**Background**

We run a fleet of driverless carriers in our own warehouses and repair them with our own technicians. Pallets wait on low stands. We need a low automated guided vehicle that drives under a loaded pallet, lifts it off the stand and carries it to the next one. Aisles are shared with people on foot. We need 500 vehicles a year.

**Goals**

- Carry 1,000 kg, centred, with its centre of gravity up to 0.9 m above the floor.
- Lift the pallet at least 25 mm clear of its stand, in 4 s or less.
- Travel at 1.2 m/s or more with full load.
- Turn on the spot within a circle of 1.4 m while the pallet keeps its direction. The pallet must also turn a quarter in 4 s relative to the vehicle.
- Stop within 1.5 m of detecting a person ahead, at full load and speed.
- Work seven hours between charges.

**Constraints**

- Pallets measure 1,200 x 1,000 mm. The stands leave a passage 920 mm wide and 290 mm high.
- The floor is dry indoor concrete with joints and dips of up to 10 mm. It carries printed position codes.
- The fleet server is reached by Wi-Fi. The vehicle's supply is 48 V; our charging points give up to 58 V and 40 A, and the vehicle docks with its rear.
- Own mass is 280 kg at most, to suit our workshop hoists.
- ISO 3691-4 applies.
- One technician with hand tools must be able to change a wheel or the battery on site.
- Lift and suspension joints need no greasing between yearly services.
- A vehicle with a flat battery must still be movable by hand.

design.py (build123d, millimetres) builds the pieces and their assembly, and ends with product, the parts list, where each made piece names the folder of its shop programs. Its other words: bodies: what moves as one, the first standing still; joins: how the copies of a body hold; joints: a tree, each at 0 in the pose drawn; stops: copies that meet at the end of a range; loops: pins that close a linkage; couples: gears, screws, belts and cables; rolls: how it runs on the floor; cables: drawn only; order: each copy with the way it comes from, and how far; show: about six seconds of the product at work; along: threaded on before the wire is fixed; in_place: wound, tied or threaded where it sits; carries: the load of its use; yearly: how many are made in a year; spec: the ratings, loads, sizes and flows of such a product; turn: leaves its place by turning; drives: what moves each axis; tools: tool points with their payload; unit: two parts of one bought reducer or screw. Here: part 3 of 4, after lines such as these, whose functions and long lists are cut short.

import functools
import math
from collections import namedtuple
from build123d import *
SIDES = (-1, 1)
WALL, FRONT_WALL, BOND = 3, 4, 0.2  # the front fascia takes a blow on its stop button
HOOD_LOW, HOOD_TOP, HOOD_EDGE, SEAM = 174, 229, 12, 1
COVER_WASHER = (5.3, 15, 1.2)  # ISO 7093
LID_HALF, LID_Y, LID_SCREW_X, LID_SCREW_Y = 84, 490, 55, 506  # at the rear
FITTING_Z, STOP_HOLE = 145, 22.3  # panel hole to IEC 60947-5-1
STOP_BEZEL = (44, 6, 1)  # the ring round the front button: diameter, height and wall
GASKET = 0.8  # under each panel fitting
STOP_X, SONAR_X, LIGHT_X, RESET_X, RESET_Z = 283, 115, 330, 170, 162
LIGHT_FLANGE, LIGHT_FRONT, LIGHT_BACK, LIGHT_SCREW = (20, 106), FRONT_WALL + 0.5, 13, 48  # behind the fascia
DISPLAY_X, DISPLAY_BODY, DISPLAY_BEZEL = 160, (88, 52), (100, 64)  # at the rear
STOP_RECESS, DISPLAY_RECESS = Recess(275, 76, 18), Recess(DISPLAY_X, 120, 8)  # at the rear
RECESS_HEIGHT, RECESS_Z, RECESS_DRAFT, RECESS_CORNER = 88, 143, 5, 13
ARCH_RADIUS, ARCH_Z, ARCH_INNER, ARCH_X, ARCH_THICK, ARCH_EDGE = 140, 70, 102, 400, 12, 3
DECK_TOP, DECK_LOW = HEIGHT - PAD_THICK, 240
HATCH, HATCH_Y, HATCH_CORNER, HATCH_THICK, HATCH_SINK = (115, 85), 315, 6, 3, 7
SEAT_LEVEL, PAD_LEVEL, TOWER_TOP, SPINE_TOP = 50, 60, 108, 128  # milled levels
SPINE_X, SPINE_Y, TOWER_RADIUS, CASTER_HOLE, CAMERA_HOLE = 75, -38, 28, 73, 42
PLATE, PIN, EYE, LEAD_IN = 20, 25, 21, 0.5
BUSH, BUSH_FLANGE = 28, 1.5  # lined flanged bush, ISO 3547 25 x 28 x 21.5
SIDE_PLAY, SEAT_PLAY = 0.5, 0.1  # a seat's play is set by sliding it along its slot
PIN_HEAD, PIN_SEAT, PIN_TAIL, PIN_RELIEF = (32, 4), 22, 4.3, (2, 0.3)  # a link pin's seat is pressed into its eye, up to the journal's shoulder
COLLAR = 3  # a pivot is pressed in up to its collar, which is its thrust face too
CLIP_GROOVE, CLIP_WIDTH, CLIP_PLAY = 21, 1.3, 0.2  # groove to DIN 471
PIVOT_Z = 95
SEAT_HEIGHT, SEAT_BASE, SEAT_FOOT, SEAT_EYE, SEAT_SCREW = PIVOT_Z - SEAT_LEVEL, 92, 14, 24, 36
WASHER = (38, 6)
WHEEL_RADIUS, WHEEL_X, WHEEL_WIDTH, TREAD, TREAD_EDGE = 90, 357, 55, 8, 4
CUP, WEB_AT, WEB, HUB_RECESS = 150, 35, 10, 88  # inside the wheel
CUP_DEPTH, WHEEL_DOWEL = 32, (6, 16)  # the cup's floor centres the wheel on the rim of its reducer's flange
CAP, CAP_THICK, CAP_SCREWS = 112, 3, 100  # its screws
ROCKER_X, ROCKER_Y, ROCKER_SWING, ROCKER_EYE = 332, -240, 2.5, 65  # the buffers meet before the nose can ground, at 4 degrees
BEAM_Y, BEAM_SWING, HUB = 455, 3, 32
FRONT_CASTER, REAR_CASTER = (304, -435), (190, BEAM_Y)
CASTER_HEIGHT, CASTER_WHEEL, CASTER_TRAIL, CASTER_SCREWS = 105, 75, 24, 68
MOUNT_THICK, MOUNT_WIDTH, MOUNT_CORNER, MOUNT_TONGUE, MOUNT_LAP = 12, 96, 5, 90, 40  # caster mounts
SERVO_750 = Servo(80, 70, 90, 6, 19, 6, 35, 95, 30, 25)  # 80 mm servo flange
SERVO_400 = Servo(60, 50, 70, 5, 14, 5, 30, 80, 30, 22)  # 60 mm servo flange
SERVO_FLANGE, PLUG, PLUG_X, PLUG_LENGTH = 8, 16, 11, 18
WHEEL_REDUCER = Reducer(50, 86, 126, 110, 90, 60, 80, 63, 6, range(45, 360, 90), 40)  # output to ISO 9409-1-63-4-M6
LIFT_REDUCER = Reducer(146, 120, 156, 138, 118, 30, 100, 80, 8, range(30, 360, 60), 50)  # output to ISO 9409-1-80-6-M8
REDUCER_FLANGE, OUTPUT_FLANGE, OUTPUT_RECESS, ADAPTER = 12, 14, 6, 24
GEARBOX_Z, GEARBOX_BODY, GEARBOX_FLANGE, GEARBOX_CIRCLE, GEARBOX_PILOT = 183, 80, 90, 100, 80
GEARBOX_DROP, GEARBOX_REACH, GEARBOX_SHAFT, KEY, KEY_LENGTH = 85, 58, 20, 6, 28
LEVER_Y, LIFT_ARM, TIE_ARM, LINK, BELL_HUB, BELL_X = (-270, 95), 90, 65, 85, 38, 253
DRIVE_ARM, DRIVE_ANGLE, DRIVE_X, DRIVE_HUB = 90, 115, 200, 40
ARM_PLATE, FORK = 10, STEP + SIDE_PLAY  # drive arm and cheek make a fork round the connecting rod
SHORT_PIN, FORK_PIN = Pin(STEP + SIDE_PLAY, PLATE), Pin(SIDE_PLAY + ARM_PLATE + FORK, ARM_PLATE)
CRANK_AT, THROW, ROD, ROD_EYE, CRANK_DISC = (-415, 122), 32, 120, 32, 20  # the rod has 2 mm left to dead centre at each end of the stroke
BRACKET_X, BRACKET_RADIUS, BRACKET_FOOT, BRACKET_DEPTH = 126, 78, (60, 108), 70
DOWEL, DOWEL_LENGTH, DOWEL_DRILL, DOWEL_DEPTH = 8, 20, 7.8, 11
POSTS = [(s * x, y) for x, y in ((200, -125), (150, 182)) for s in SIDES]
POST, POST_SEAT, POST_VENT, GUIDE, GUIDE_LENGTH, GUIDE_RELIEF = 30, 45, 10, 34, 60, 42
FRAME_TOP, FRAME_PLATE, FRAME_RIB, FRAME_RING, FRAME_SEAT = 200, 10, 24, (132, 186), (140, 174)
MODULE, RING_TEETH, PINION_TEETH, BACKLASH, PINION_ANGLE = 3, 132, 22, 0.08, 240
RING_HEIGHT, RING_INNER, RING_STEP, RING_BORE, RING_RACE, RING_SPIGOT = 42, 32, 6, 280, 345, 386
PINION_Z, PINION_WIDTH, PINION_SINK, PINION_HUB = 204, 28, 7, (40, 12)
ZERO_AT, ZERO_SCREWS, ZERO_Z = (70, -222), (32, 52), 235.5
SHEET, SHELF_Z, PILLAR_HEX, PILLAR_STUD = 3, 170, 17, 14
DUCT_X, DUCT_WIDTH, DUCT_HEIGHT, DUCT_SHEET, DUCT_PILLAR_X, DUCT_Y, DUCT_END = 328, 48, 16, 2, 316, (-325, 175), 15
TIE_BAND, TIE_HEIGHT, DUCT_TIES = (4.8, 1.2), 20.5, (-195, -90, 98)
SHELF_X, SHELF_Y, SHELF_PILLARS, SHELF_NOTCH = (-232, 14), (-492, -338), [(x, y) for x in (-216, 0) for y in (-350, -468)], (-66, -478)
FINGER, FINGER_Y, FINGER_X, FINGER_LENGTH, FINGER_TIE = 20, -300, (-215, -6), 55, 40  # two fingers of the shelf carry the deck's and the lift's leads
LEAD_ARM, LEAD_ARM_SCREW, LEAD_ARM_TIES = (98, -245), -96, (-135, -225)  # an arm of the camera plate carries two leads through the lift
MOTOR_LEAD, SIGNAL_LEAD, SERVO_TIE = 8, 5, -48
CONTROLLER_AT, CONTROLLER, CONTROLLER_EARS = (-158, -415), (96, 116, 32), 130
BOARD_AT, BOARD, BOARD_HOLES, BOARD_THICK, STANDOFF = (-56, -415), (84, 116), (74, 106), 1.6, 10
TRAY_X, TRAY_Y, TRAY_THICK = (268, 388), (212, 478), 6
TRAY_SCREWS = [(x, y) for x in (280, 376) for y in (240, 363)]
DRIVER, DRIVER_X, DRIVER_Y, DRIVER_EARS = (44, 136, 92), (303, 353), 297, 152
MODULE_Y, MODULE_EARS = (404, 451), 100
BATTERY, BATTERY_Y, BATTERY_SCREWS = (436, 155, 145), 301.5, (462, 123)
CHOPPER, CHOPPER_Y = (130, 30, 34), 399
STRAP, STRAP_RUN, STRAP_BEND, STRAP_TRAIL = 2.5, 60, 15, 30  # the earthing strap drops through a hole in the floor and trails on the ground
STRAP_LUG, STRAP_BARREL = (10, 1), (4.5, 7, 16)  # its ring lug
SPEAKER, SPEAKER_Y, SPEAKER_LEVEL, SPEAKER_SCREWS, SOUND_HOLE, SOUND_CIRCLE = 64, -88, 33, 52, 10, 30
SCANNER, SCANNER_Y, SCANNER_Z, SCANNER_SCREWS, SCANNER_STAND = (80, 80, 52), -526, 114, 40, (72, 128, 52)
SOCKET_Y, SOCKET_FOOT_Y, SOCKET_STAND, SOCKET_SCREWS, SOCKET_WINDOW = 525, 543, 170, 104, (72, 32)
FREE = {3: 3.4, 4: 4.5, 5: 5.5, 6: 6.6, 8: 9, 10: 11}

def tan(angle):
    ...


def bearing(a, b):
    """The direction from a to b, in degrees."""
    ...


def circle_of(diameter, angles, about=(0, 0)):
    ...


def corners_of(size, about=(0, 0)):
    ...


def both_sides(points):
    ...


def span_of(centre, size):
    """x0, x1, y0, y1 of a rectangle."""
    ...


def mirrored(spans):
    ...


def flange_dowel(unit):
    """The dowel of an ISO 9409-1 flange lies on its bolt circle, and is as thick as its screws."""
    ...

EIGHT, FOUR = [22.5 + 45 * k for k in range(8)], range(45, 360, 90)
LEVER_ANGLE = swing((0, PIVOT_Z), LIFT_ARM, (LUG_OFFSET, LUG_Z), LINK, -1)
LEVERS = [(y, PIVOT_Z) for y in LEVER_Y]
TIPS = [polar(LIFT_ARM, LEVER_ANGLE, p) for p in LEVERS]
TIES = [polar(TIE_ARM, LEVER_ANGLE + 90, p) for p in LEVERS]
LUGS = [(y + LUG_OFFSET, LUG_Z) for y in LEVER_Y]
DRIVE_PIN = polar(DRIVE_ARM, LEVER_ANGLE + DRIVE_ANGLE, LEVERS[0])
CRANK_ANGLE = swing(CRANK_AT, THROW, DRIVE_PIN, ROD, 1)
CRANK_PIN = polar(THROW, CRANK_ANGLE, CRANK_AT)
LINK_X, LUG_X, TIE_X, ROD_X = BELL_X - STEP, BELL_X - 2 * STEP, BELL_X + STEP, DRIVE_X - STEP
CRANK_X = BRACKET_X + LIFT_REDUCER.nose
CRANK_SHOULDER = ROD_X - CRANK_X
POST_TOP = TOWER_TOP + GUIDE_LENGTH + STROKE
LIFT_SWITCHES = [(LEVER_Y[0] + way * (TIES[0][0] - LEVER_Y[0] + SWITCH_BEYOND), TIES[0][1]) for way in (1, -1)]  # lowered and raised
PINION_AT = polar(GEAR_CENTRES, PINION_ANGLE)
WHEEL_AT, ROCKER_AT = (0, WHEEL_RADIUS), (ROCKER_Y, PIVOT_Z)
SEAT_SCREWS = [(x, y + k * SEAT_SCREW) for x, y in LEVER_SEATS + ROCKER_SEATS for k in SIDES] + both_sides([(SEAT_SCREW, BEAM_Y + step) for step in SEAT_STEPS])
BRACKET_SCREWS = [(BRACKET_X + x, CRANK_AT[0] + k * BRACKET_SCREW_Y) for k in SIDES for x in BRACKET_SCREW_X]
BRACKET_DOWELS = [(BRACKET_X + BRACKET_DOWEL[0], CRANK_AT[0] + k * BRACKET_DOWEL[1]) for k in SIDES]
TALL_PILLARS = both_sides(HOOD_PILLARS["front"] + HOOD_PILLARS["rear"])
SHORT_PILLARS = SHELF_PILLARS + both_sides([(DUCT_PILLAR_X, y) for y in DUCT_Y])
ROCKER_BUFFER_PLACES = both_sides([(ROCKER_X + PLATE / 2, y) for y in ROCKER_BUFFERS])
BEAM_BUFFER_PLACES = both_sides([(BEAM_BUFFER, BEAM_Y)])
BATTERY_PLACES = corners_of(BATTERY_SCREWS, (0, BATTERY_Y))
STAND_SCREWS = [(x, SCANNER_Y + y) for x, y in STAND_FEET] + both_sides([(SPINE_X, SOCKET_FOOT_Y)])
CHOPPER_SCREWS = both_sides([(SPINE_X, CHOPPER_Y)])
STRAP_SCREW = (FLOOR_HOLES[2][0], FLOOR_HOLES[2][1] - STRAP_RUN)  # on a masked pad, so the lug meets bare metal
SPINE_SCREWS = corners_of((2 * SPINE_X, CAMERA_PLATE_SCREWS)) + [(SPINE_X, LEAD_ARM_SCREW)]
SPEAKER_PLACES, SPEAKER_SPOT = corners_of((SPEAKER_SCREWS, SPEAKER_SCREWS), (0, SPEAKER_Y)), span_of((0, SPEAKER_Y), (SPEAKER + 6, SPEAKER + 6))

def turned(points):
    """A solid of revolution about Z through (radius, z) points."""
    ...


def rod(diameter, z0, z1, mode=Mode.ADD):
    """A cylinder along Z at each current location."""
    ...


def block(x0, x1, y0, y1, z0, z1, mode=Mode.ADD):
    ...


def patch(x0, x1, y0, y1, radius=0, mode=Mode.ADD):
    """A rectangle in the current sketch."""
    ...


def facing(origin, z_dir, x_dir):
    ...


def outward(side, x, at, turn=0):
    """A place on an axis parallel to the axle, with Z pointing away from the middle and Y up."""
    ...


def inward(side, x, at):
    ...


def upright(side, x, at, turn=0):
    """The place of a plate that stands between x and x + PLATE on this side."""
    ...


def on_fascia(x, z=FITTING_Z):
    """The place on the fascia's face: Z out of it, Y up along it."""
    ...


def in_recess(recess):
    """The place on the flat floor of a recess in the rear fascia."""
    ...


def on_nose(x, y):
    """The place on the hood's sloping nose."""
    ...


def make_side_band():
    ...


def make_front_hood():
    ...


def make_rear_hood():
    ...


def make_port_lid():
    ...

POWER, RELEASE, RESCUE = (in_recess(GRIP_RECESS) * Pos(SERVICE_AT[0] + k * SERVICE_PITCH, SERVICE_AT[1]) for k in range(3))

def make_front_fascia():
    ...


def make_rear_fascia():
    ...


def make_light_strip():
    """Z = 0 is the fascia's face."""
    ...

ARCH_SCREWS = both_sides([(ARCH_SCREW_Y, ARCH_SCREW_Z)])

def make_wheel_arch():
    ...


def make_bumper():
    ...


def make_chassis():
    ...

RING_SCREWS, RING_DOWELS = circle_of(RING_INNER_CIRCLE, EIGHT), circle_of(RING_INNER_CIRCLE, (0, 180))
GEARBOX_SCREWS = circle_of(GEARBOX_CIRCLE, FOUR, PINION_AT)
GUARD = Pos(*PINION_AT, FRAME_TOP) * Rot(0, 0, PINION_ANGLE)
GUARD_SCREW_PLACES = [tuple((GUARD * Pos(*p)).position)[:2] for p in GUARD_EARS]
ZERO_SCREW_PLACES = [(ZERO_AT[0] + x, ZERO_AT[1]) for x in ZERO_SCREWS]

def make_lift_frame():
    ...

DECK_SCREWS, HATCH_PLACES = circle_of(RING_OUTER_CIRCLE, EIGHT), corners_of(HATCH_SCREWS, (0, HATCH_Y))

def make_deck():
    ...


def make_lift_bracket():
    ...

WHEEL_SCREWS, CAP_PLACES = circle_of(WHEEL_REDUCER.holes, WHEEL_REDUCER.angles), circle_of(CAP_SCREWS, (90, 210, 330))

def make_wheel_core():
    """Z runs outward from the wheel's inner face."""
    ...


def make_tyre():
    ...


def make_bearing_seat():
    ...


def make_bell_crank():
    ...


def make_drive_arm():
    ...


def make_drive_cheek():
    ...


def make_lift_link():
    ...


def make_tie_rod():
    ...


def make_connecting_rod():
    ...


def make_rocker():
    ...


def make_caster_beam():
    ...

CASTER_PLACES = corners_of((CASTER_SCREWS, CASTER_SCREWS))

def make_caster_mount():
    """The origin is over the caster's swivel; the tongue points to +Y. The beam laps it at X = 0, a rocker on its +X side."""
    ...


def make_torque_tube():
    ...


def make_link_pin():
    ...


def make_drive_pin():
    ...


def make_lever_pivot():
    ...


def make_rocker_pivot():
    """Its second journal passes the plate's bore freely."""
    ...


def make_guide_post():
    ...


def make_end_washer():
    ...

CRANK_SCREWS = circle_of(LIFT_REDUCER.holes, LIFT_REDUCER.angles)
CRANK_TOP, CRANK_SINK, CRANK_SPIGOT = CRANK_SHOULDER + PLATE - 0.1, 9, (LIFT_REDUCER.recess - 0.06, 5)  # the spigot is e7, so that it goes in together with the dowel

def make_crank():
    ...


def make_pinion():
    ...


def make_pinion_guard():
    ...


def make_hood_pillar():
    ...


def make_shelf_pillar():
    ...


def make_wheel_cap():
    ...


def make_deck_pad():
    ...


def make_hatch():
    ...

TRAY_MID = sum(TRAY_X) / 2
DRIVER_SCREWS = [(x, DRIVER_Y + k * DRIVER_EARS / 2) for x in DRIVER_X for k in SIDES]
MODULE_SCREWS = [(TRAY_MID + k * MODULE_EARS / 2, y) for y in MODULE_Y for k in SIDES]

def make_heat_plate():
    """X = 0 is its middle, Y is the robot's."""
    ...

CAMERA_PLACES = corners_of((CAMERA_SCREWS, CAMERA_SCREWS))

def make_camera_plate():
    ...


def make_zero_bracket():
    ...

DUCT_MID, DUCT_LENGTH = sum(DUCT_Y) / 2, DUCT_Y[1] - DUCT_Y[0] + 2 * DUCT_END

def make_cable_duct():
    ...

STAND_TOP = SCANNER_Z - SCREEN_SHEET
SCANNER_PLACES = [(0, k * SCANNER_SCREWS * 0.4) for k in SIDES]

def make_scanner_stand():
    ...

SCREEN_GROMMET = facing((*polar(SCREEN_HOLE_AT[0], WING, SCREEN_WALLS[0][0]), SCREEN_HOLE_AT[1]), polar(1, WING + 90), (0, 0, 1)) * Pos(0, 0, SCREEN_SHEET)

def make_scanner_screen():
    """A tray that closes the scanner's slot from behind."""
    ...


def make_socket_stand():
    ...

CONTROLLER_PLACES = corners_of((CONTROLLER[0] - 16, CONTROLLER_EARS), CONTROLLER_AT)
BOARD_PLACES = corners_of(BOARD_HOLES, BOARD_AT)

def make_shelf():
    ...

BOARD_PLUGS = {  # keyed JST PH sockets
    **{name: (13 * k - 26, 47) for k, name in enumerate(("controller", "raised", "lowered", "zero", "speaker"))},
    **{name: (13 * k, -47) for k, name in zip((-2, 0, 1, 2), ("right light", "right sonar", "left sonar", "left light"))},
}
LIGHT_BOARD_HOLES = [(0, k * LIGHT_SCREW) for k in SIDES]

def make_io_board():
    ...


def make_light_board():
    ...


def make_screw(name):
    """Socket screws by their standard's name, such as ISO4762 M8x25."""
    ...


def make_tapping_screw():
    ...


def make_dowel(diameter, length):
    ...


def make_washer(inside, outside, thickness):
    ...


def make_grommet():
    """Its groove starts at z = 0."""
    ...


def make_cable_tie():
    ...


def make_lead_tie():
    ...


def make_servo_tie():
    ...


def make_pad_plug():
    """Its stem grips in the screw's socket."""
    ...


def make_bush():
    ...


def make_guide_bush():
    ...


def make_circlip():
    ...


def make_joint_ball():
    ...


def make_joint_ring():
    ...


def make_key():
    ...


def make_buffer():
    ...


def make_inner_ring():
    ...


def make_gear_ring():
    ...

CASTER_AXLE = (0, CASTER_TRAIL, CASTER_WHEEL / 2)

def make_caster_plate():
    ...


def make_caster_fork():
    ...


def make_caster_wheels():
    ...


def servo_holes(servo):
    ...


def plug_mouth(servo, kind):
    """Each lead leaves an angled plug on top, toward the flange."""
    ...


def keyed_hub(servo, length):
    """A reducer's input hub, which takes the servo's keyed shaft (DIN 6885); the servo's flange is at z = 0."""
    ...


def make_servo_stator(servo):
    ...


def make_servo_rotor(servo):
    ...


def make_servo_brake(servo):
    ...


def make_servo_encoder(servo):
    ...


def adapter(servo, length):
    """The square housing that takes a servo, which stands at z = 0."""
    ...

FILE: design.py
def make_reducer_case(unit):
    """Z = 0 is the face of its mounting flange."""
    mouth = unit.nose - OUTPUT_FLANGE - 0.5
    with BuildPart() as part:
        with Locations((0, 0, -unit.back)):
            add(adapter(SERVO_750, ADAPTER))
        rod(86, ADAPTER - unit.back, -REDUCER_FLANGE)
        if unit.body > 86:
            rod(unit.body, 2 * ADAPTER - unit.back, -REDUCER_FLANGE)
        rod(unit.flange, -REDUCER_FLANGE, 0)
        rod(unit.pilot - 0.04, 0, mouth)
        with Locations(circle_of(unit.circle, EIGHT)):
            rod(FREE[8], -REDUCER_FLANGE, 0, Mode.SUBTRACT)
        room = unit.output / 2 - 4
        add(turned([(0, -unit.back), (20.05, -unit.back), (20.05, 39.1 - unit.back), (10, 39.1 - unit.back), (10, -8), (room, -8), (room, mouth - 6), (room - 4, mouth - 6), (room - 4, mouth), (0, mouth)]), mode=Mode.SUBTRACT)
    return part.part


def make_reducer_input(unit):
    """Hub and sun shaft; the servo's flange is at z = 0."""
    with BuildPart() as part:
        add(keyed_hub(SERVO_750, 39))
        rod(16, 39, unit.back + 6)
    return part.part


def make_reducer_output(unit):
    """Carrier and output flange: its rim is h8, its recess and dowel hole are H7."""
    room, mouth, rim, recess = unit.output / 2 - 4.05, unit.nose - OUTPUT_FLANGE - 0.5, unit.output / 2 - 0.01, unit.recess / 2
    floor = unit.nose - OUTPUT_RECESS
    with BuildPart() as part:
        add(turned([(8.5, -7.9), (room, -7.9), (room, mouth - 6.05), (room - 4, mouth - 6.05), (room - 4, mouth + 0.5), (rim, mouth + 0.5), (rim, unit.nose - LEAD_IN), (rim - LEAD_IN, unit.nose),
                    (recess + LEAD_IN, unit.nose), (recess, unit.nose - LEAD_IN), (recess, floor), (0, floor), (0, 7), (8.5, 7)]))
        with Locations(circle_of(unit.holes, unit.angles)):
            rod(unit.screw, unit.nose - OUTPUT_FLANGE, unit.nose, Mode.SUBTRACT)
        with Locations(flange_dowel(unit)):
            rod(unit.screw + 0.04, unit.nose - unit.screw - 2, unit.nose, Mode.SUBTRACT)
    return part.part


GEARBOX_INPUT = facing((GEARBOX_REACH, 0, -GEARBOX_DROP), (-1, 0, 0), (0, -1, 0))
GEARBOX_SHOULDER = PINION_Z - PINION_HUB[1] - GEARBOX_Z
GEARBOX_TIP = PINION_Z + PINION_WIDTH - PINION_SINK - 0.5 - GEARBOX_Z
KEY_Z = (GEARBOX_SHOULDER + GEARBOX_TIP) / 2


def make_gearbox_case():
    """Right-angle planetary reducer; its output points up from z = 0."""
    with BuildPart() as part:
        with BuildSketch():
            RectangleRounded(GEARBOX_FLANGE, GEARBOX_FLANGE, 5)
            with Locations(circle_of(GEARBOX_CIRCLE, FOUR)):
                Circle(3, mode=Mode.SUBTRACT)
        extrude(amount=-14)
        rod(GEARBOX_PILOT - 0.04, 0, 6)
        rod(GEARBOX_BODY, 31 - GEARBOX_DROP, -14)
        with BuildSketch(Plane.XY.offset(-GEARBOX_DROP)):
            RectangleRounded(62, 62, 6)
        extrude(amount=31, both=True)
        with Locations(GEARBOX_INPUT):
            add(adapter(SERVO_400, GEARBOX_REACH - 26))
            rod(30.1, 0, GEARBOX_REACH - 12.4, Mode.SUBTRACT)
        add(turned([(0, -GEARBOX_DROP - 16), (12.55, -GEARBOX_DROP - 16), (12.55, -50), (24, -50), (24, -16), (13.05, -16), (13.05, 6), (0, 6)]), mode=Mode.SUBTRACT)
    return part.part


def make_gearbox_input():
    return keyed_hub(SERVO_400, GEARBOX_REACH - 13)


def make_gearbox_output():
    r = GEARBOX_SHAFT / 2 - 0.01
    with BuildPart() as part:
        add(turned([(0, -GEARBOX_DROP - 15.9), (12.5, -GEARBOX_DROP - 15.9), (12.5, -49.95), (23.95, -49.95), (23.95, -16.05), (13, -16.05), (13, GEARBOX_SHOULDER), (r, GEARBOX_SHOULDER), (r, GEARBOX_TIP - 0.5), (r - 0.5, GEARBOX_TIP), (0, GEARBOX_TIP)]))
        with Locations((0, 0, KEY_Z)):
            add(make_key(), mode=Mode.SUBTRACT)
        rod(8, GEARBOX_TIP - 17, GEARBOX_TIP, Mode.SUBTRACT)
    return part.part


# ================================================================ bought: electrics; each stands on z = 0
EAR, SOCKET_HEIGHT, TERMINAL_X = 3, 6, 25
BATTERY_SOCKETS = {"plus": 190, "minus": 160, "aux": -190, "data": -160, "switch": -130, "charge plus": -20, "charge minus": 20}
BATTERY_SOCKET_Z = 118


def ears(size, holes, screw, thickness=EAR):
    with BuildSketch() as sketch:
        RectangleRounded(*size, 4)
        with Locations(holes):
            Circle(FREE[screw] / 2, mode=Mode.SUBTRACT)
    extrude(sketch.sketch, amount=thickness)


def case(size, z0=0, radius=4):
    with BuildSketch(Plane.XY.offset(z0)) as sketch:
        RectangleRounded(*size[:2], radius)
    extrude(sketch.sketch, amount=size[2])


def make_battery():
    with BuildPart() as part:
        case(BATTERY, 4, 8)
        for span in mirrored([(BATTERY[0] / 2 - 2, BATTERY_SCREWS[0] / 2 + 9, -BATTERY[1] / 2 + 6, BATTERY[1] / 2 - 6)]):
            block(*span, 0, 8)
        with Locations(corners_of(BATTERY_SCREWS)):
            rod(FREE[6], 0, 8, Mode.SUBTRACT)
        with Locations([facing((x, BATTERY[1] / 2, BATTERY_SOCKET_Z), (0, 1, 0), (1, 0, 0)) for x in BATTERY_SOCKETS.values()]):
            rod(22, 0, SOCKET_HEIGHT)
        with Locations((0, HATCH_Y - BATTERY_Y)):  # the isolator's wing knob
            rod(36, BATTERY[2] + 4, BATTERY[2] + 6)
            block(-17, 17, -4, 4, BATTERY[2] + 6, BATTERY[2] + 14)
    return part.part


DRIVER_SOCKETS = {"motor": -54, "encoder": -32, "bus in": -10, "bus out": 10, "minus": 32, "plus": 54}


def make_driver():
    with BuildPart() as part:
        ears((DRIVER[0], DRIVER_EARS + 14), [(0, k * DRIVER_EARS / 2) for k in SIDES], 4)
        case(DRIVER, 0, 2)
        for k in range(9):  # cooling fins
            block(DRIVER[0] / 2 - 7, DRIVER[0] / 2, 14 * k - 60, 14 * k - 52, 8, DRIVER[2], Mode.SUBTRACT)
        for y in DRIVER_SOCKETS.values():
            block(-14, 14, y - 8, y + 8, DRIVER[2], DRIVER[2] + SOCKET_HEIGHT)
    return part.part


def module(size, terminals):
    """A box with two ears, and with terminals on top given as (x, y, width, depth)."""
    with BuildPart() as part:
        ears((MODULE_EARS + 14, 24), both_sides([(MODULE_EARS / 2, 0)]), 4)
        case(size)
        for x, y, *area in terminals:
            block(*span_of((x, y), area), size[2], size[2] + SOCKET_HEIGHT)
    return part.part


CONTACTOR, FUSE, CONVERTER, RELAY = (82, 42, 48), (82, 28, 30), (86, 42, 34), (86, 42, 46)
STUDS = [(s * TERMINAL_X, 0, 20, 20) for s in SIDES]


def make_contactor():
    return module(CONTACTOR, STUDS + [(0, 14, 12, 8)])


def make_fuse():
    return module(FUSE, STUDS)


def make_converter():
    with BuildPart() as part:
        add(module(CONVERTER, STUDS))
        for k in range(5):
            block(-12, 12, 8 * k - 18, 8 * k - 14, CONVERTER[2] - 8, CONVERTER[2], Mode.SUBTRACT)
    return part.part


def make_chopper():
    with BuildPart() as part:
        ears((2 * SPINE_X + 16, 24), both_sides([(SPINE_X, 0)]), 5)
        case(CHOPPER)
        for x, y, *area in STUDS:
            block(*span_of((x, y), area), CHOPPER[2], CHOPPER[2] + SOCKET_HEIGHT)
    return part.part


def make_safety_relay():
    return module(RELAY, [(0, s * 12, 76, 10) for s in SIDES])


ANTENNA_PLACES = [facing((-CONTROLLER[0] / 2 + x, -CONTROLLER[1] / 2, 22), (0, -1, 0), (1, 0, 0)) for x in (20, 40)]
CONTROLLER_SOCKETS = {
    **{name: facing((-CONTROLLER[0] / 2, y, 17), (-1, 0, 0), (0, 1, 0)) for name, y in (("bus", 40), ("supply", 20), ("display", 0))},
    **{name: facing((x, CONTROLLER[1] / 2, 17), (0, 1, 0), (1, 0, 0)) for name, x in (("camera", -10), ("board", 25))},
    "scanner": facing((20, -CONTROLLER[1] / 2, 17), (0, -1, 0), (1, 0, 0)),
}


def make_controller():
    with BuildPart() as part:
        ears((CONTROLLER[0], CONTROLLER_EARS + 12), corners_of((CONTROLLER[0] - 16, CONTROLLER_EARS)), 3)
        case(CONTROLLER)
        for k in range(9):
            block(10 * k - 42, 10 * k - 38, -CONTROLLER[1] / 2, CONTROLLER[1] / 2, CONTROLLER[2] - 4, CONTROLLER[2], Mode.SUBTRACT)
        with Locations(ANTENNA_PLACES):
            rod(6, 0, 6)
        with Locations(list(CONTROLLER_SOCKETS.values())):  # keyed M12 sockets
            rod(12, 0, SOCKET_HEIGHT)
    return part.part


def make_antenna():
    return turned([(3, 0), (4.5, 0), (4.5, 10), (3.5, 36), (0, 37), (0, 6.5), (3, 6.5)])


def make_earthing_strap():
    """It drains the charge that the polyurethane wheels build up. The lug lies on z = 0."""
    (ring, thick), (barrel, start, end) = STRAP_LUG, STRAP_BARREL
    high, low = barrel / 2 + thick / 2, STRAP / 2 - PAD_LEVEL
    with BuildPart() as part:
        with BuildSketch():
            Circle(ring / 2)
            patch(-barrel / 2, barrel / 2, 0, end)
            Circle(FREE[5] / 2, mode=Mode.SUBTRACT)
        extrude(amount=thick)
        mouth = Plane((0, end, high), z_dir=(0, 1, 0))
        with BuildSketch(mouth):
            Circle(barrel / 2)
        extrude(amount=start - end)
        with BuildLine(Plane.YZ) as rope:
            FilletPolyline((end, high), (STRAP_RUN, high), (STRAP_RUN, low), (STRAP_RUN + STRAP_TRAIL, low), radius=STRAP_BEND)
        with BuildSketch(mouth):
            Circle(STRAP / 2)
        sweep(path=rope.line)
    return part.part


def make_standoff():
    with BuildPart() as part:
        with BuildSketch():
            RegularPolygon(2.75, 6, major_radius=False)
        extrude(amount=STANDOFF)
        rod(3, -6, 0)
        rod(3, STANDOFF - 7, STANDOFF, Mode.SUBTRACT)
    return part.part


def make_scanner():
    with BuildPart() as part:
        case(SCANNER, 0, 8)
        add(turned([(0, SCANNER[2]), (35, SCANNER[2]), (32, 78), (29, 82), (0, 82)]))
        with Locations(SCANNER_PLACES):
            rod(4, 0, 8, Mode.SUBTRACT)
    return part.part


def make_camera():
    """It hangs under z = 0, with its lens in a ring light."""
    with BuildPart() as part:
        case((58, 58, 42), -42, 6)
        add(turned([(0, -42), (14, -42), (14, -48), (32, -48), (32, -60), (18, -60), (16, -54), (10, -54), (10, -58), (0, -58)]))
        rod(16, 0, 8)
        with Locations(CAMERA_PLACES):
            rod(4, -8, 0, Mode.SUBTRACT)
    return part.part


def make_speaker():
    with BuildPart() as part:
        ears((SPEAKER, SPEAKER), corners_of((SPEAKER_SCREWS, SPEAKER_SCREWS)), 4)
        add(turned([(0, EAR), (28, EAR), (18, 14), (18, 26), (0, 26)]))
        add(turned([(0, 0), (24, 0), (8, 10), (0, 8)]), mode=Mode.SUBTRACT)
    return part.part


def make_charging_socket():
    with BuildPart() as part:
        ears((SOCKET_SCREWS - 8, 42), corners_of((SOCKET_SCREWS - 20, 24)), 3)
        case((SOCKET_WINDOW[0] - 2, SOCKET_WINDOW[1] - 2, 33), -18, 4)
        with Locations(both_sides([(20, 0)])):
            add(turned([(3, 1), (8, 1), (10, 15), (0, 15), (0, 12), (3, 12)]), mode=Mode.SUBTRACT)
    return part.part


def make_display():
    with BuildPart() as part:
        case((*DISPLAY_BEZEL, 3), BOND, 4)
        case((*DISPLAY_BODY, 5 + BOND), -5, 4)
        case((DISPLAY_BODY[0] - 16, DISPLAY_BODY[1] - 8, 12), -17, 4)
        block(-43, 43, -26, 26, 2.6, 4, Mode.SUBTRACT)
    return part.part


def make_stop_button():
    """Z = 0 is the face that bears on the gasket."""
    return turned([(0, -18), (11, -18), (11, 0), (15, 0), (15, 5), (10, 6), (10, 10), (19, 11), (20, 14), (18, 18), (10, 21), (0, 22)])


def make_stop_bezel():
    r, (height, wall) = STOP_BEZEL[0] / 2, STOP_BEZEL[1:]
    return turned([(STOP_HOLE / 2, 0), (r, 0), (r, height), (r - 2 * wall, height), (r - 2 * wall, wall), (STOP_HOLE / 2, wall)])


def make_stop_contacts():
    return turned([(11, 0), (15, 0), (15, -8), (17, -10), (17, -42), (0, -42), (0, -16), (11, -16)])


def panel_fitting(thread, head, proud, length):
    return turned([(0, -length), (thread / 2, -length), (thread / 2, 0), (head / 2, 0), (head / 2 - 0.5, proud), (0, proud)])


def make_gasket(thread, head):
    return turned([(thread / 2, 0), (head / 2, 0), (head / 2, GASKET), (thread / 2, GASKET)])


def make_sonar():
    return panel_fitting(18, 21, 1.5, 32)


def make_reset_button():
    return panel_fitting(12, 15, 1.5, 24)


SWITCH_LENGTH, KEY_SWITCH_LENGTH, RESCUE_LENGTH = 45, 40, 18


def make_key_switch():
    with BuildPart() as part:
        add(panel_fitting(22, 30, 6, KEY_SWITCH_LENGTH))
        block(-1, 1, -4, 4, 1, 6, Mode.SUBTRACT)
    return part.part


def make_rescue_socket():
    with BuildPart() as part:
        add(panel_fitting(12, 15, 6, RESCUE_LENGTH))
        rod(9, 1, 6, Mode.SUBTRACT)
    return part.part


def make_proximity_switch():
    return turned([(0, 0), (5.5, 0), (6, -0.5), (6, -SWITCH_LENGTH), (0, -SWITCH_LENGTH)])


def make_nut(thread):
    across = {12: 17, 18: 24, 22: 27}[thread]
    with BuildPart() as part:
        with BuildSketch():
            RegularPolygon(across / 2, 6, major_radius=False)
            Circle(thread / 2, mode=Mode.SUBTRACT)
        extrude(amount=4)
    return part.part


# ================================================================ assembly
def at(x, y, z, turn=0):
    return Pos(x, y, z) * Rot(0, 0, turn)


def around(place, points, z=0, flip=False):
    """Places at points of a place's XY plane, z above it."""
    return [place * Pos(*p, z) * Rot(180 * flip, 0, 0) for p in points]


HOME, FRONT, REAR = Location(), Rot(0, 0, 180), Location()
CORNERS = [(k, s) for k in (0, 1) for s in SIDES]  # front and rear lever, -x and +x side
BELL_OUT, ROCKER_OUT = BELL_X + PLATE, ROCKER_X + PLATE
BEAM = facing((0, BEAM_Y, PIVOT_Z), (0, -1, 0), (1, 0, 0))

SEAT_BUSHES = (
    [outward(s, BELL_OUT + COLLAR + SEAT_PLAY, LEVERS[k]) for k, s in CORNERS]
    + [p for s in SIDES for p in (inward(s, ROCKER_X - SEAT_PLAY, ROCKER_AT), outward(s, ROCKER_OUT + COLLAR + SEAT_PLAY, ROCKER_AT))]
    + [BEAM * Rot(0, turn, 0) * Pos(0, 0, PLATE / 2 + collar + SEAT_PLAY) for turn, collar in ((0, 0), (180, COLLAR))]
)
LINK_BUSHES = (
    [inward(s, BELL_X - SIDE_PLAY, TIPS[k]) for k, s in CORNERS]
    + [outward(s, LINK_X - BUSH_FLANGE, LUGS[k]) for k, s in CORNERS]
    + [outward(s, BELL_OUT + SIDE_PLAY, TIES[k]) for k, s in CORNERS]
    + [inward(1, DRIVE_X - SIDE_PLAY, DRIVE_PIN)]
)
LINK_PINS = (
    [outward(s, BELL_X - SHORT_PIN.journal, TIPS[k]) for k, s in CORNERS]
    + [inward(s, LUG_X + PLATE + SHORT_PIN.journal, LUGS[k]) for k, s in CORNERS]
    + [inward(s, BELL_OUT + SHORT_PIN.journal, TIES[k]) for k, s in CORNERS]
)
FORK_PIN_PLACE = outward(1, DRIVE_X - FORK_PIN.journal, DRIVE_PIN)
CIRCLIPS = [p * Pos(0, 0, sum(pin) + CLIP_PLAY + 0.05) for pin, places in ((SHORT_PIN, LINK_PINS), (FORK_PIN, [FORK_PIN_PLACE])) for p in places]
CASTER_POINTS = both_sides([FRONT_CASTER, REAR_CASTER])
CASTERS = [at(*p, 0) for p in CASTER_POINTS]
TURNED_OVER = Pos(0, 0, MOUNT_THICK) * Rot(0, 180, 0)  # the caster mounts on the -x side
MOUNTS = [at(x, y, CASTER_HEIGHT, turn) * (TURNED_OVER if x < 0 else HOME) for (x, y), turn in zip(CASTER_POINTS, (0, 0, -90, 90))]
WHEEL_UNITS = [outward(s, ROCKER_X, WHEEL_AT) for s in SIDES]
WHEELS = [outward(s, WHEEL_X, WHEEL_AT) for s in SIDES]
LIFT_UNIT = outward(1, BRACKET_X, CRANK_AT)
CRANK = outward(1, CRANK_X, CRANK_AT, CRANK_ANGLE)
BALL = outward(1, ROD_X, CRANK_PIN)
SERVOS = [p * Pos(0, 0, -WHEEL_REDUCER.back) for p in WHEEL_UNITS] + [LIFT_UNIT * Pos(0, 0, -LIFT_REDUCER.back) * Rot(0, 0, -90)]
GEARBOX = at(*PINION_AT, GEARBOX_Z)
GEARBOX_SHAFT_PLACE = GEARBOX * Rot(0, 0, PINION_ANGLE - 180 + 180 / PINION_TEETH)
DECK_SERVO = GEARBOX * GEARBOX_INPUT
WASHERS = [at(*p, POST_TOP) for p in POSTS] + [BALL * Pos(0, 0, PLATE), at(*PINION_AT, PINION_Z + PINION_WIDTH - PINION_SINK)]
DOWELS = around(HOME, RING_DOWELS, FRAME_TOP + DOWEL_DEPTH - DOWEL_LENGTH) + around(HOME, BRACKET_DOWELS, SEAT_LEVEL - DOWEL_DEPTH) + around(CRANK, [flange_dowel(LIFT_REDUCER)], DOWEL_DEPTH - DOWEL_LENGTH)
ARCHES = [outward(s, ARCH_X, (0, 0)) for s in SIDES]
TRAY_TOP, SHELF_TOP, CAMERA_TOP = PAD_LEVEL + TRAY_THICK, SHELF_Z + SHEET, SPINE_TOP + SHEET
DRIVERS = [at(s * x, DRIVER_Y, TRAY_TOP) for s in SIDES for x in DRIVER_X]
MODULES = [at(s * TRAY_MID, y, TRAY_TOP) for s in SIDES for y in MODULE_Y]
DUCTS = [at(s * DUCT_X, DUCT_MID, SHELF_Z, 90 - 90 * s) for s in SIDES]
LEAD_TIES = [at(x + FINGER_TIE, FINGER_Y, SHELF_Z, 90) for x in FINGER_X] + [at(LEAD_ARM[0], y, SPINE_TOP) for y in LEAD_ARM_TIES]
CONTROLLER_PLACE, BATTERY_PLACE, BOARD_PLACE = at(*CONTROLLER_AT, SHELF_TOP), at(0, BATTERY_Y, PAD_LEVEL), at(*BOARD_AT, SHELF_TOP + STANDOFF)
SOCKET = facing((0, SOCKET_Y, RECESS_Z), (0, 1, 0), (-1, 0, 0))
STOPS = [FRONT * on_fascia(STOP_X), REAR * in_recess(STOP_RECESS)]
SONARS = [FRONT * on_fascia(s * SONAR_X) for s in SIDES]
RESET = FRONT * on_fascia(RESET_X, RESET_Z)
LIGHTS = [FRONT * on_fascia(s * LIGHT_X) for s in SIDES]
LIGHT_BOARDS = [p * Pos(0, 0, -LIGHT_BACK - BOARD_THICK) for p in LIGHTS]
ON_GASKET, BEHIND_FRONT, BEHIND_REAR = Pos(0, 0, GASKET), Pos(0, 0, -FRONT_WALL - 0.12), Pos(0, 0, -WALL - 0.12)
STOP_CONTACTS = [STOPS[0] * BEHIND_FRONT, STOPS[1] * BEHIND_REAR]
SWITCH_X = BELL_X - PIN_TAIL - 2
SWITCHES = [outward(-1, SWITCH_X, p) for p in LIFT_SWITCHES] + [at(*ZERO_AT, ZERO_Z)]
SWITCH_NUTS = [p for q in LIFT_SWITCHES for p in (outward(-1, -SHELF_X[0], q), inward(-1, -SHELF_X[0] - SHEET, q))] + [at(*ZERO_AT, FRAME_TOP + SHEET), at(*ZERO_AT, FRAME_TOP - 4)]
SCREWS = {
    "Seat screw": ("ISO4762 M10x30", around(HOME, SEAT_SCREWS + BRACKET_SCREWS, SEAT_LEVEL + SEAT_FOOT)),
    "Caster screw": ("ISO4762 M8x25", [p for c in CASTERS for p in around(c, CASTER_PLACES, CASTER_HEIGHT + MOUNT_THICK)]),
    "Reducer screw": ("ISO4762 M8x25", [p for u, r in zip(WHEEL_UNITS + [LIFT_UNIT], (WHEEL_REDUCER, WHEEL_REDUCER, LIFT_REDUCER)) for p in around(u, circle_of(r.circle, EIGHT), -REDUCER_FLANGE, True)]),
    "Servo screw": ("ISO4762 M6x20", [p for u in SERVOS for p in around(u, servo_holes(SERVO_750), -SERVO_FLANGE, True)]),
    "Deck servo screw": ("ISO4762 M5x20", around(DECK_SERVO, servo_holes(SERVO_400), -SERVO_FLANGE, True)),
    "Wheel screw": ("ISO4762 M6x20", [p for w in WHEELS for p in around(w, WHEEL_SCREWS, WEB_AT + WEB)]),
    "Cap screw": ("ISO10642 M3x8", [p for w in WHEELS for p in around(w, CAP_PLACES, WHEEL_WIDTH)]),
    "Crank screw": ("ISO4762 M8x20", around(CRANK, CRANK_SCREWS, CRANK_DISC - CRANK_SINK)),
    "End screw": ("ISO10642 M8x20", [p * Pos(0, 0, WASHER[1]) for p in WASHERS]),
    "Gearbox screw": ("ISO4762 M6x20", around(HOME, GEARBOX_SCREWS, FRAME_TOP - 7)),
    "Ring screw": ("ISO4762 M8x35", around(HOME, RING_SCREWS, FRAME_TOP + RING_INNER - 9)),
    "Deck screw": ("ISO10642 M8x30", around(HOME, DECK_SCREWS, DECK_TOP)),
    "Hatch screw": ("ISO10642 M3x8", around(HOME, HATCH_PLACES, DECK_TOP - HATCH_SINK + HATCH_THICK)),
    "Zero target": ("ISO7380 M5x8", around(HOME, [ZERO_AT], DECK_LOW, True)),
    "Cover screw": ("ISO7380 M5x12", around(HOME, TALL_PILLARS, HOOD_TOP + COVER_WASHER[2])),
    "Bracket screw": ("ISO7380 M5x12", around(HOME, SPINE_SCREWS, CAMERA_TOP) + around(HOME, SHELF_PILLARS, SHELF_TOP) + around(HOME, SHORT_PILLARS[4:], SHELF_Z + DUCT_SHEET)
                      + around(HOME, STAND_SCREWS, PAD_LEVEL + SHEET) + around(HOME, CHOPPER_SCREWS, PAD_LEVEL + EAR) + around(HOME, ZERO_SCREW_PLACES + GUARD_SCREW_PLACES, FRAME_TOP + SHEET)
                      + around(HOME, [STRAP_SCREW], PAD_LEVEL + STRAP_LUG[1])),
    "Plate screw": ("ISO10642 M5x16", around(HOME, both_sides(TRAY_SCREWS), TRAY_TOP)),
    "Arch screw": ("ISO10642 M5x20", [p for a in ARCHES for p in around(a, ARCH_SCREWS, ARCH_THICK)]),
    "Battery screw": ("ISO4762 M6x20", around(HOME, BATTERY_PLACES, PAD_LEVEL + 8)),
    "Unit screw": ("ISO7380 M4x8", around(HOME, both_sides(DRIVER_SCREWS + MODULE_SCREWS), TRAY_TOP + EAR) + around(HOME, CAMERA_PLACES, CAMERA_TOP)
                   + around(HOME, SPEAKER_PLACES, SPEAKER_LEVEL + EAR)),
    "Sheet screw": ("ISO7380 M3x6", around(HOME, CONTROLLER_PLACES, SHELF_TOP + EAR) + around(SOCKET, corners_of((SOCKET_SCREWS - 20, 24)), EAR)),
    "Scanner screw": ("ISO7380 M4x10", around(at(0, SCANNER_Y, 0), SCANNER_PLACES, STAND_TOP - SHEET, True)),
    "Lid screw": ("ISO7380 M3x6", [on_nose(s * LID_SCREW_X, LID_SCREW_Y) for s in SIDES]),
    "Board screw": ("ISO7380 M3x6", around(HOME, BOARD_PLACES, SHELF_TOP + STANDOFF + BOARD_THICK)),
}


def copies_of(part, places):
    return [place * part for place in places]


def screws(name):
    return copies_of(make_screw(SCREWS[name][0]), SCREWS[name][1])


if __name__ == "__main__":
    assembly = Compound(children=[
        HOME * make_chassis(),  # Chassis-1
        *copies_of(make_bearing_seat(), [p * Pos(0, 0, BUSH_FLANGE) for p in SEAT_BUSHES]),  # Bearing seat
        *copies_of(make_bush(), SEAT_BUSHES + LINK_BUSHES),  # Bush
        *copies_of(make_buffer(), around(HOME, ROCKER_BUFFER_PLACES, PAD_LEVEL) + around(HOME, BEAM_BUFFER_PLACES, SEAT_LEVEL)),  # Buffer
        *copies_of(make_rocker(), [upright(s, ROCKER_X, ROCKER_AT) for s in SIDES]),  # Rocker
        BEAM * Pos(0, 0, -PLATE / 2) * make_caster_beam(),  # Caster beam-1
        *copies_of(make_rocker_pivot(), [outward(s, ROCKER_X, ROCKER_AT) for s in SIDES] + [BEAM * Rot(0, 180, 0) * Pos(0, 0, -PLATE / 2)]),  # Rocker pivot
        *copies_of(make_caster_mount(), MOUNTS),  # Caster mount
        *copies_of(make_caster_plate(), CASTERS),  # Caster plate
        *copies_of(make_caster_fork(), CASTERS),  # Caster fork
        *copies_of(make_caster_wheels(), [p * Pos(*CASTER_AXLE) * Rot(0, 90, 0) for p in CASTERS]),  # Caster wheels
        *copies_of(make_reducer_case(WHEEL_REDUCER), WHEEL_UNITS),  # Wheel reducer case
        *copies_of(make_reducer_input(WHEEL_REDUCER), SERVOS[:2]),  # Wheel reducer input
        *copies_of(make_reducer_output(WHEEL_REDUCER), WHEEL_UNITS),  # Wheel reducer output
        *copies_of(make_servo_stator(SERVO_750), SERVOS),  # Servo stator
        *copies_of(make_servo_rotor(SERVO_750), SERVOS),  # Servo rotor
        *copies_of(make_servo_brake(SERVO_750), SERVOS),  # Servo brake
        *copies_of(make_servo_encoder(SERVO_750), SERVOS),  # Servo encoder
        *copies_of(make_wheel_core(), WHEELS),  # Wheel core
        *copies_of(make_dowel(*WHEEL_DOWEL), [p * Pos(*flange_dowel(WHEEL_REDUCER), WEB_AT + WEB - WHEEL_DOWEL[1]) for p in WHEELS]),  # Wheel dowel
        *copies_of(make_tyre(), WHEELS),  # Tyre
        *copies_of(make_wheel_cap(), [p * Pos(0, 0, WHEEL_WIDTH - CAP_THICK) for p in WHEELS]),  # Wheel cap
        *copies_of(make_torque_tube(), [outward(1, 0, p) for p in LEVERS]),  # Torque tube
        *copies_of(make_bell_crank(), [upright(s, BELL_X, LEVERS[k], LEVER_ANGLE) for k, s in CORNERS]),  # Bell crank
        upright(1, DRIVE_X, LEVERS[0], LEVER_ANGLE + DRIVE_ANGLE) * make_drive_arm(),  # Drive arm-1
        upright(1, DRIVE_X - FORK - ARM_PLATE, LEVERS[0], LEVER_ANGLE + DRIVE_ANGLE) * make_drive_cheek(),  # Drive cheek-1
        *copies_of(make_lever_pivot(), [outward(s, BELL_X, LEVERS[k]) for k, s in CORNERS]),  # Lever pivot
        *copies_of(make_lift_link(), [upright(s, LINK_X, TIPS[k], bearing(TIPS[k], LUGS[k])) for k, s in CORNERS]),  # Lift link
        *copies_of(make_tie_rod(), [upright(s, TIE_X, TIES[0]) for s in SIDES]),  # Tie rod
        *copies_of(make_link_pin(), LINK_PINS),  # Link pin
        FORK_PIN_PLACE * make_drive_pin(),  # Drive pin-1
        *copies_of(make_circlip(), CIRCLIPS),  # Circlip
        LIFT_UNIT * make_lift_bracket(),  # Lift bracket-1
        LIFT_UNIT * make_reducer_case(LIFT_REDUCER),  # Lift reducer case-1
        SERVOS[2] * make_reducer_input(LIFT_REDUCER),  # Lift reducer input-1
        LIFT_UNIT * Rot(0, 0, CRANK_ANGLE) * make_reducer_output(LIFT_REDUCER),  # Lift reducer output-1
        CRANK * make_crank(),  # Crank-1
        CRANK * Pos(THROW, 0, CRANK_DISC) * make_washer(PIN, 35, CRANK_SHOULDER - CRANK_DISC),  # Crank washer-1
        BALL * make_joint_ball(),  # Joint ball-1
        BALL * make_joint_ring(),  # Joint ring-1
        upright(1, ROD_X, CRANK_PIN, bearing(CRANK_PIN, DRIVE_PIN)) * make_connecting_rod(),  # Connecting rod-1
        *copies_of(make_guide_post(), around(HOME, POSTS, TOWER_TOP - POST_SEAT)),  # Guide post
        *copies_of(make_guide_bush(), around(HOME, POSTS, TOWER_TOP)),  # Guide bush
        *copies_of(make_end_washer(), WASHERS),  # End washer
        HOME * make_lift_frame(),  # Lift frame-1
        *copies_of(make_dowel(DOWEL, DOWEL_LENGTH), DOWELS),  # Dowel
        at(0, 0, FRAME_TOP) * make_inner_ring(),  # Inner ring-1
        at(0, 0, FRAME_TOP) * make_gear_ring(),  # Gear ring-1
        GEARBOX * make_gearbox_case(),  # Deck reducer case-1
        DECK_SERVO * make_gearbox_input(),  # Deck reducer input-1
        GEARBOX_SHAFT_PLACE * make_gearbox_output(),  # Deck reducer output-1
        GEARBOX_SHAFT_PLACE * Pos(0, 0, KEY_Z) * make_key(),  # Key-1
        GEARBOX_SHAFT_PLACE * Pos(0, 0, PINION_Z - GEARBOX_Z) * make_pinion(),  # Pinion-1
        GUARD * make_pinion_guard(),  # Pinion guard-1
        DECK_SERVO * make_servo_stator(SERVO_400),  # Deck servo stator-1
        DECK_SERVO * make_servo_rotor(SERVO_400),  # Deck servo rotor-1
        DECK_SERVO * make_servo_brake(SERVO_400),  # Deck servo brake-1
        DECK_SERVO * make_servo_encoder(SERVO_400),  # Deck servo encoder-1
        at(*ZERO_AT, FRAME_TOP) * make_zero_bracket(),  # Zero bracket-1
        *copies_of(make_proximity_switch(), SWITCHES),  # Proximity switch
        *copies_of(make_nut(12), SWITCH_NUTS + [p * Pos(0, 0, -4) for p in (RESET * BEHIND_FRONT, RESCUE * BEHIND_REAR)]),  # Switch nut
        HOME * make_deck(),  # Deck-1
        at(0, 0, DECK_TOP) * make_deck_pad(),  # Deck pad-1
        *copies_of(make_pad_plug(), around(HOME, DECK_SCREWS, DECK_TOP)),  # Pad plug
        at(0, HATCH_Y, DECK_TOP - HATCH_SINK) * make_hatch(),  # Hatch-1
        *copies_of(make_hood_pillar(), around(HOME, TALL_PILLARS, PAD_LEVEL)),  # Hood pillar
        *copies_of(make_shelf_pillar(), around(HOME, SHORT_PILLARS, PAD_LEVEL)),  # Shelf pillar
        HOME * make_shelf(),  # Shelf-1
        *copies_of(make_cable_duct(), DUCTS),  # Cable duct
        *copies_of(make_cable_tie(), around(HOME, both_sides([(DUCT_X, y) for y in DUCT_TIES]), SHELF_Z)),  # Cable tie
        *copies_of(make_lead_tie(), LEAD_TIES),  # Lead tie
        DECK_SERVO * Pos(0, -SERVO_400.flange / 2, SERVO_TIE) * Rot(-90, 0, 0) * make_servo_tie(),  # Servo tie-1
        *copies_of(make_heat_plate(), [at(s * TRAY_MID, 0, PAD_LEVEL) for s in SIDES]),  # Heat plate
        *copies_of(make_driver(), DRIVERS),  # Servo driver
        MODULES[0] * make_safety_relay(),  # Safety relay-1
        MODULES[1] * make_converter(),  # Converter-1
        MODULES[2] * make_contactor(),  # Contactor-1
        MODULES[3] * make_fuse(),  # Main fuse-1
        at(0, CHOPPER_Y, PAD_LEVEL) * make_chopper(),  # Brake chopper-1
        BATTERY_PLACE * make_battery(),  # Battery-1
        CONTROLLER_PLACE * make_controller(),  # Controller-1
        *copies_of(make_antenna(), [CONTROLLER_PLACE * p for p in ANTENNA_PLACES]),  # Antenna
        at(*STRAP_SCREW, PAD_LEVEL) * make_earthing_strap(),  # Earthing strap-1
        *copies_of(make_standoff(), around(HOME, BOARD_PLACES, SHELF_TOP)),  # Standoff
        BOARD_PLACE * make_io_board(),  # IO board-1
        at(0, 0, SPINE_TOP) * make_camera_plate(),  # Camera plate-1
        at(0, 0, SPINE_TOP) * make_camera(),  # Floor camera-1
        at(0, SPEAKER_Y, SPEAKER_LEVEL) * make_speaker(),  # Speaker-1
        at(0, SCANNER_Y, 0) * make_scanner_stand(),  # Scanner stand-1
        at(0, SCANNER_Y, STAND_TOP) * make_scanner_screen(),  # Scanner screen-1
        at(0, SCANNER_Y, STAND_TOP) * SCREEN_GROMMET * make_grommet(),  # Grommet-1
        at(0, SCANNER_Y, SCANNER_Z) * make_scanner(),  # Laser scanner-1
        HOME * make_socket_stand(),  # Socket stand-1
        SOCKET * make_charging_socket(),  # Charging socket-1
        *copies_of(make_bumper(), [FRONT, REAR]),  # Bumper edge
        *copies_of(make_side_band(), [FRONT, REAR]),  # Side band
        FRONT * make_front_hood(),  # Front hood-1
        REAR * make_rear_hood(),  # Rear hood-1
        *copies_of(make_washer(*COVER_WASHER), around(HOME, TALL_PILLARS, HOOD_TOP)),  # Cover washer
        REAR * make_port_lid(),  # Port lid-1
        FRONT * make_front_fascia(),  # Front fascia-1
        REAR * make_rear_fascia(),  # Rear fascia-1
        *copies_of(make_wheel_arch(), ARCHES),  # Wheel arch
        *copies_of(make_light_strip(), LIGHTS),  # Light strip
        *copies_of(make_light_board(), LIGHT_BOARDS),  # Light board
        *copies_of(make_tapping_screw(), [p for b in LIGHT_BOARDS for p in around(b, LIGHT_BOARD_HOLES, 0, True)]),  # Light screw
        *copies_of(make_gasket(22, 30), STOPS + [POWER, RELEASE]),  # Stop gasket
        STOPS[0] * ON_GASKET * make_stop_bezel(),  # Stop bezel-1
        *copies_of(make_stop_button(), [STOPS[0] * ON_GASKET * Pos(0, 0, STOP_BEZEL[2]), STOPS[1] * ON_GASKET]),  # Stop button
        *copies_of(make_stop_contacts(), STOP_CONTACTS),  # Stop contacts
        *copies_of(make_gasket(18, 21), SONARS),  # Sensor gasket
        *copies_of(make_sonar(), [p * ON_GASKET for p in SONARS]),  # Ultrasonic sensor
        *copies_of(make_nut(18), [p * BEHIND_FRONT * Pos(0, 0, -4) for p in SONARS]),  # Sensor nut
        *copies_of(make_gasket(12, 15), [RESET, RESCUE]),  # Reset gasket
        RESET * ON_GASKET * make_reset_button(),  # Reset button-1
        POWER * ON_GASKET * make_key_switch(),  # Power switch-1
        RELEASE * ON_GASKET * make_key_switch(),  # Release switch-1
        *copies_of(make_nut(22), [p * BEHIND_REAR * Pos(0, 0, -4) for p in (POWER, RELEASE)]),  # Panel nut
        RESCUE * ON_GASKET * make_rescue_socket(),  # Rescue socket-1
        REAR * in_recess(DISPLAY_RECESS) * make_display(),  # Display-1
        *screws("Seat screw"),  # Seat screw
        *screws("Caster screw"),  # Caster screw
        *screws("Reducer screw"),  # Reducer screw
        *screws("Servo screw"),  # Servo screw
        *screws("Deck servo screw"),  # Deck servo screw
        *screws("Wheel screw"),  # Wheel screw
        *screws("Cap screw"),  # Cap screw
        *screws("Crank screw"),  # Crank screw
        *screws("End screw"),  # End screw
        *screws("Gearbox screw"),  # Gearbox screw
        *screws("Ring screw"),  # Ring screw
        *screws("Deck screw"),  # Deck screw
        *screws("Hatch screw"),  # Hatch screw
        *screws("Zero target"),  # Zero target
        *screws("Cover screw"),  # Cover screw
        *screws("Bracket screw"),  # Bracket screw
        *screws("Plate screw"),  # Plate screw
        *screws("Arch screw"),  # Arch screw
        *screws("Battery screw"),  # Battery screw
        *screws("Unit screw"),  # Unit screw
        *screws("Sheet screw"),  # Sheet screw
        *screws("Scanner screw"),  # Scanner screw
        *screws("Lid screw"),  # Lid screw
        *screws("Board screw"),  # Board screw
    ])


# ================================================================ harness
# The leads to the covers' fittings have a slack loop and a plug, so that a cover can be drawn off; they are drawn taut
Port = namedtuple("Port", "at way")
Flex = namedtuple("Flex", "body")  # in a route: the lead hangs free from here, and goes on with another body
RED, BLACK, ORANGE, GREEN, GREY, VIOLET, YELLOW = (f"{c} rubber" for c in ("red", "black", "orange", "green", "grey", "#6a4a9a", "yellow"))
LANE_Z, UPPER_LANE_Z, CROSS_Z, ROOF_Z = SHELF_Z + 9.5, SHELF_Z + 17, 206, 216
SERVO_LEADS = {"motor": (MOTOR_LEAD, ORANGE), "encoder": (SIGNAL_LEAD, GREEN)}


def port(place, x=0, y=0, z=0, sign=1):
    return Port((place * Pos(x, y, z)).position, Plane(place).z_dir * sign)


def out(socket, length):
    return socket.at + socket.way * length


def up_to(socket, z):
    return out(socket, z - socket.at.Z)


def lead(diameter, finish, *route):
    """A cable from port to port along a route whose corners are bent at three diameters and more."""
    through, body, stretch = [], "chassis", []
    for stop in [*route, Flex(None)]:
        if not isinstance(stop, Flex):
            stretch.append(stop.at if isinstance(stop, Port) else Vector(stop))
            continue
        ways = [(b - a).normalized() for a, b in zip(stretch, stretch[1:])]
        points = [(stretch[0], ways[0])]
        for corner, before, after in zip(stretch[1:], ways, ways[1:]):
            tangent = 3.2 * diameter * tan(before.get_angle(after) / 2)
            points += [(corner - before * tangent, before), (corner + after * tangent, after)]
        points.append((stretch[-1], ways[-1]))
        through += [[body, [round(v, 1) for v in p], [round(v, 3) for v in way]] for p, way in points]
        body, stretch = stop.body, []
    return {"d": diameter, "finish": finish, "through": through}


def battery(name, dx=0, dz=0):
    return Port((BATTERY_PLACE * Pos(BATTERY_SOCKETS[name] + dx, BATTERY[1] / 2 + SOCKET_HEIGHT, BATTERY_SOCKET_Z + dz)).position, Vector(0, 1, 0))


def driver(k, name, outboard=0):
    """Drivers 0 and 2 run the wheels, 1 the deck and 3 the lift."""
    return port(DRIVERS[k], outboard * SIDES[k // 2], DRIVER_SOCKETS[name], DRIVER[2] + SOCKET_HEIGHT)


def terminal(k, x, y=0):
    """On safety relay, converter, contactor or fuse."""
    return port(MODULES[k], x, y, (RELAY, CONVERTER, CONTACTOR, FUSE)[k][2] + SOCKET_HEIGHT)


def controller(name):
    return port(CONTROLLER_PLACE * CONTROLLER_SOCKETS[name], z=SOCKET_HEIGHT)


def io(name):
    return port(BOARD_PLACE, *BOARD_PLUGS[name], BOARD_THICK + SOCKET_HEIGHT)


def over(diameter, finish, a, b, z, *between):
    """Up from one socket, across, and down into another."""
    return lead(diameter, finish, a, up_to(a, z), *between, up_to(b, z), b)


def servo_lead(k, kind, outboard, lane, *route):
    """From a driver down into its duct, and on."""
    socket = driver(k, kind, outboard)
    return lead(*SERVO_LEADS[kind], socket, up_to(socket, 195), (SIDES[k // 2] * lane, 195, 193), (SIDES[k // 2] * lane, 140, LANE_Z), *route)


def wheel_lead(k, kind):
    side, plug = SIDES[k], port(SERVOS[k], *plug_mouth(SERVO_750, kind))
    order, y = math.copysign(1, -plug.at.Y), plug.at.Y
    x = side * (315 + 4.5 * order)
    return servo_lead(2 * k, kind, 7 * order, abs(x), (x, y + 70, LANE_Z), (x, y, 208), (side * 282, y, 208),
                      Flex(("right rocker", "left rocker")[k]), (side * 212, y, plug.at.Z), plug)

def deck_loop(diameter, y, x):
    """Tied on the shelf's finger, then in a free loop high over the torque tube, to the tie round the deck servo."""
    z = SHELF_TOP + diameter / 2
    return [(-252, y, 200), (FINGER_X[0] + 7, y, z), (FINGER_X[0] + FINGER_LENGTH, y, z), Flex("lift frame"), (x, -250, 160)]


def deck_lead(kind, outboard, lane, y, x):
    plug = port(DECK_SERVO, *plug_mouth(SERVO_400, kind))
    return servo_lead(1, kind, outboard, lane, (-lane, -60, LANE_Z), (17 - lane, -120, LANE_Z), (17 - lane, -215, LANE_Z), (17 - lane, y, 200),
                      *deck_loop(SERVO_LEADS[kind][0], y, x), (x, plug.at.Y, plug.at.Z), plug)


def lift_lead(kind, outboard, lane, y, x):
    """Under the hood, clear of the drive arm's swing, and over the shelf's finger."""
    plug, z = port(SERVOS[2], *plug_mouth(SERVO_750, kind)), SHELF_TOP + SERVO_LEADS[kind][0] / 2
    return servo_lead(3, kind, outboard, lane, (lane, -225, LANE_Z), (lane, -lane, ROOF_Z), (160, -lane, ROOF_Z), (90, y, z), (x, y, z), (x - 12, plug.at.Y, plug.at.Z), plug)


def forward(lane, z):
    """Between the right drivers, then along the right duct."""
    return [(-lane, 365, z + 28), (-lane, 200, z + 28), (-lane, 110, z), (-lane, -300, z)]


def to_controller(name, lane):
    socket = controller(name)
    return [(-lane, socket.at.Y, socket.at.Z), socket]


def to_board(name, socket, length, *between, z=CROSS_Z, diameter=3.5):
    return lead(diameter, GREY, socket, out(socket, length), *between, up_to(io(name), z), io(name))


STOP_PORTS = [port(p, z=-42, sign=-1) for p in STOP_CONTACTS]
SWITCH_PORTS = [port(p, z=-SWITCH_LENGTH, sign=-1) for p in SWITCHES]
SONAR_PORTS = [port(p * ON_GASKET, z=-32, sign=-1) for p in SONARS]
LIGHT_PORTS = [port(p, z=-SOCKET_HEIGHT, sign=-1) for p in LIGHT_BOARDS]
RESET_PORT, DISPLAY_PORT = port(RESET * ON_GASKET, z=-24, sign=-1), port(in_recess(DISPLAY_RECESS), z=-17, sign=-1)
POWER_PORT, RESCUE_PORT = port(POWER * ON_GASKET, z=-KEY_SWITCH_LENGTH, sign=-1), port(RESCUE * ON_GASKET, z=-RESCUE_LENGTH, sign=-1)
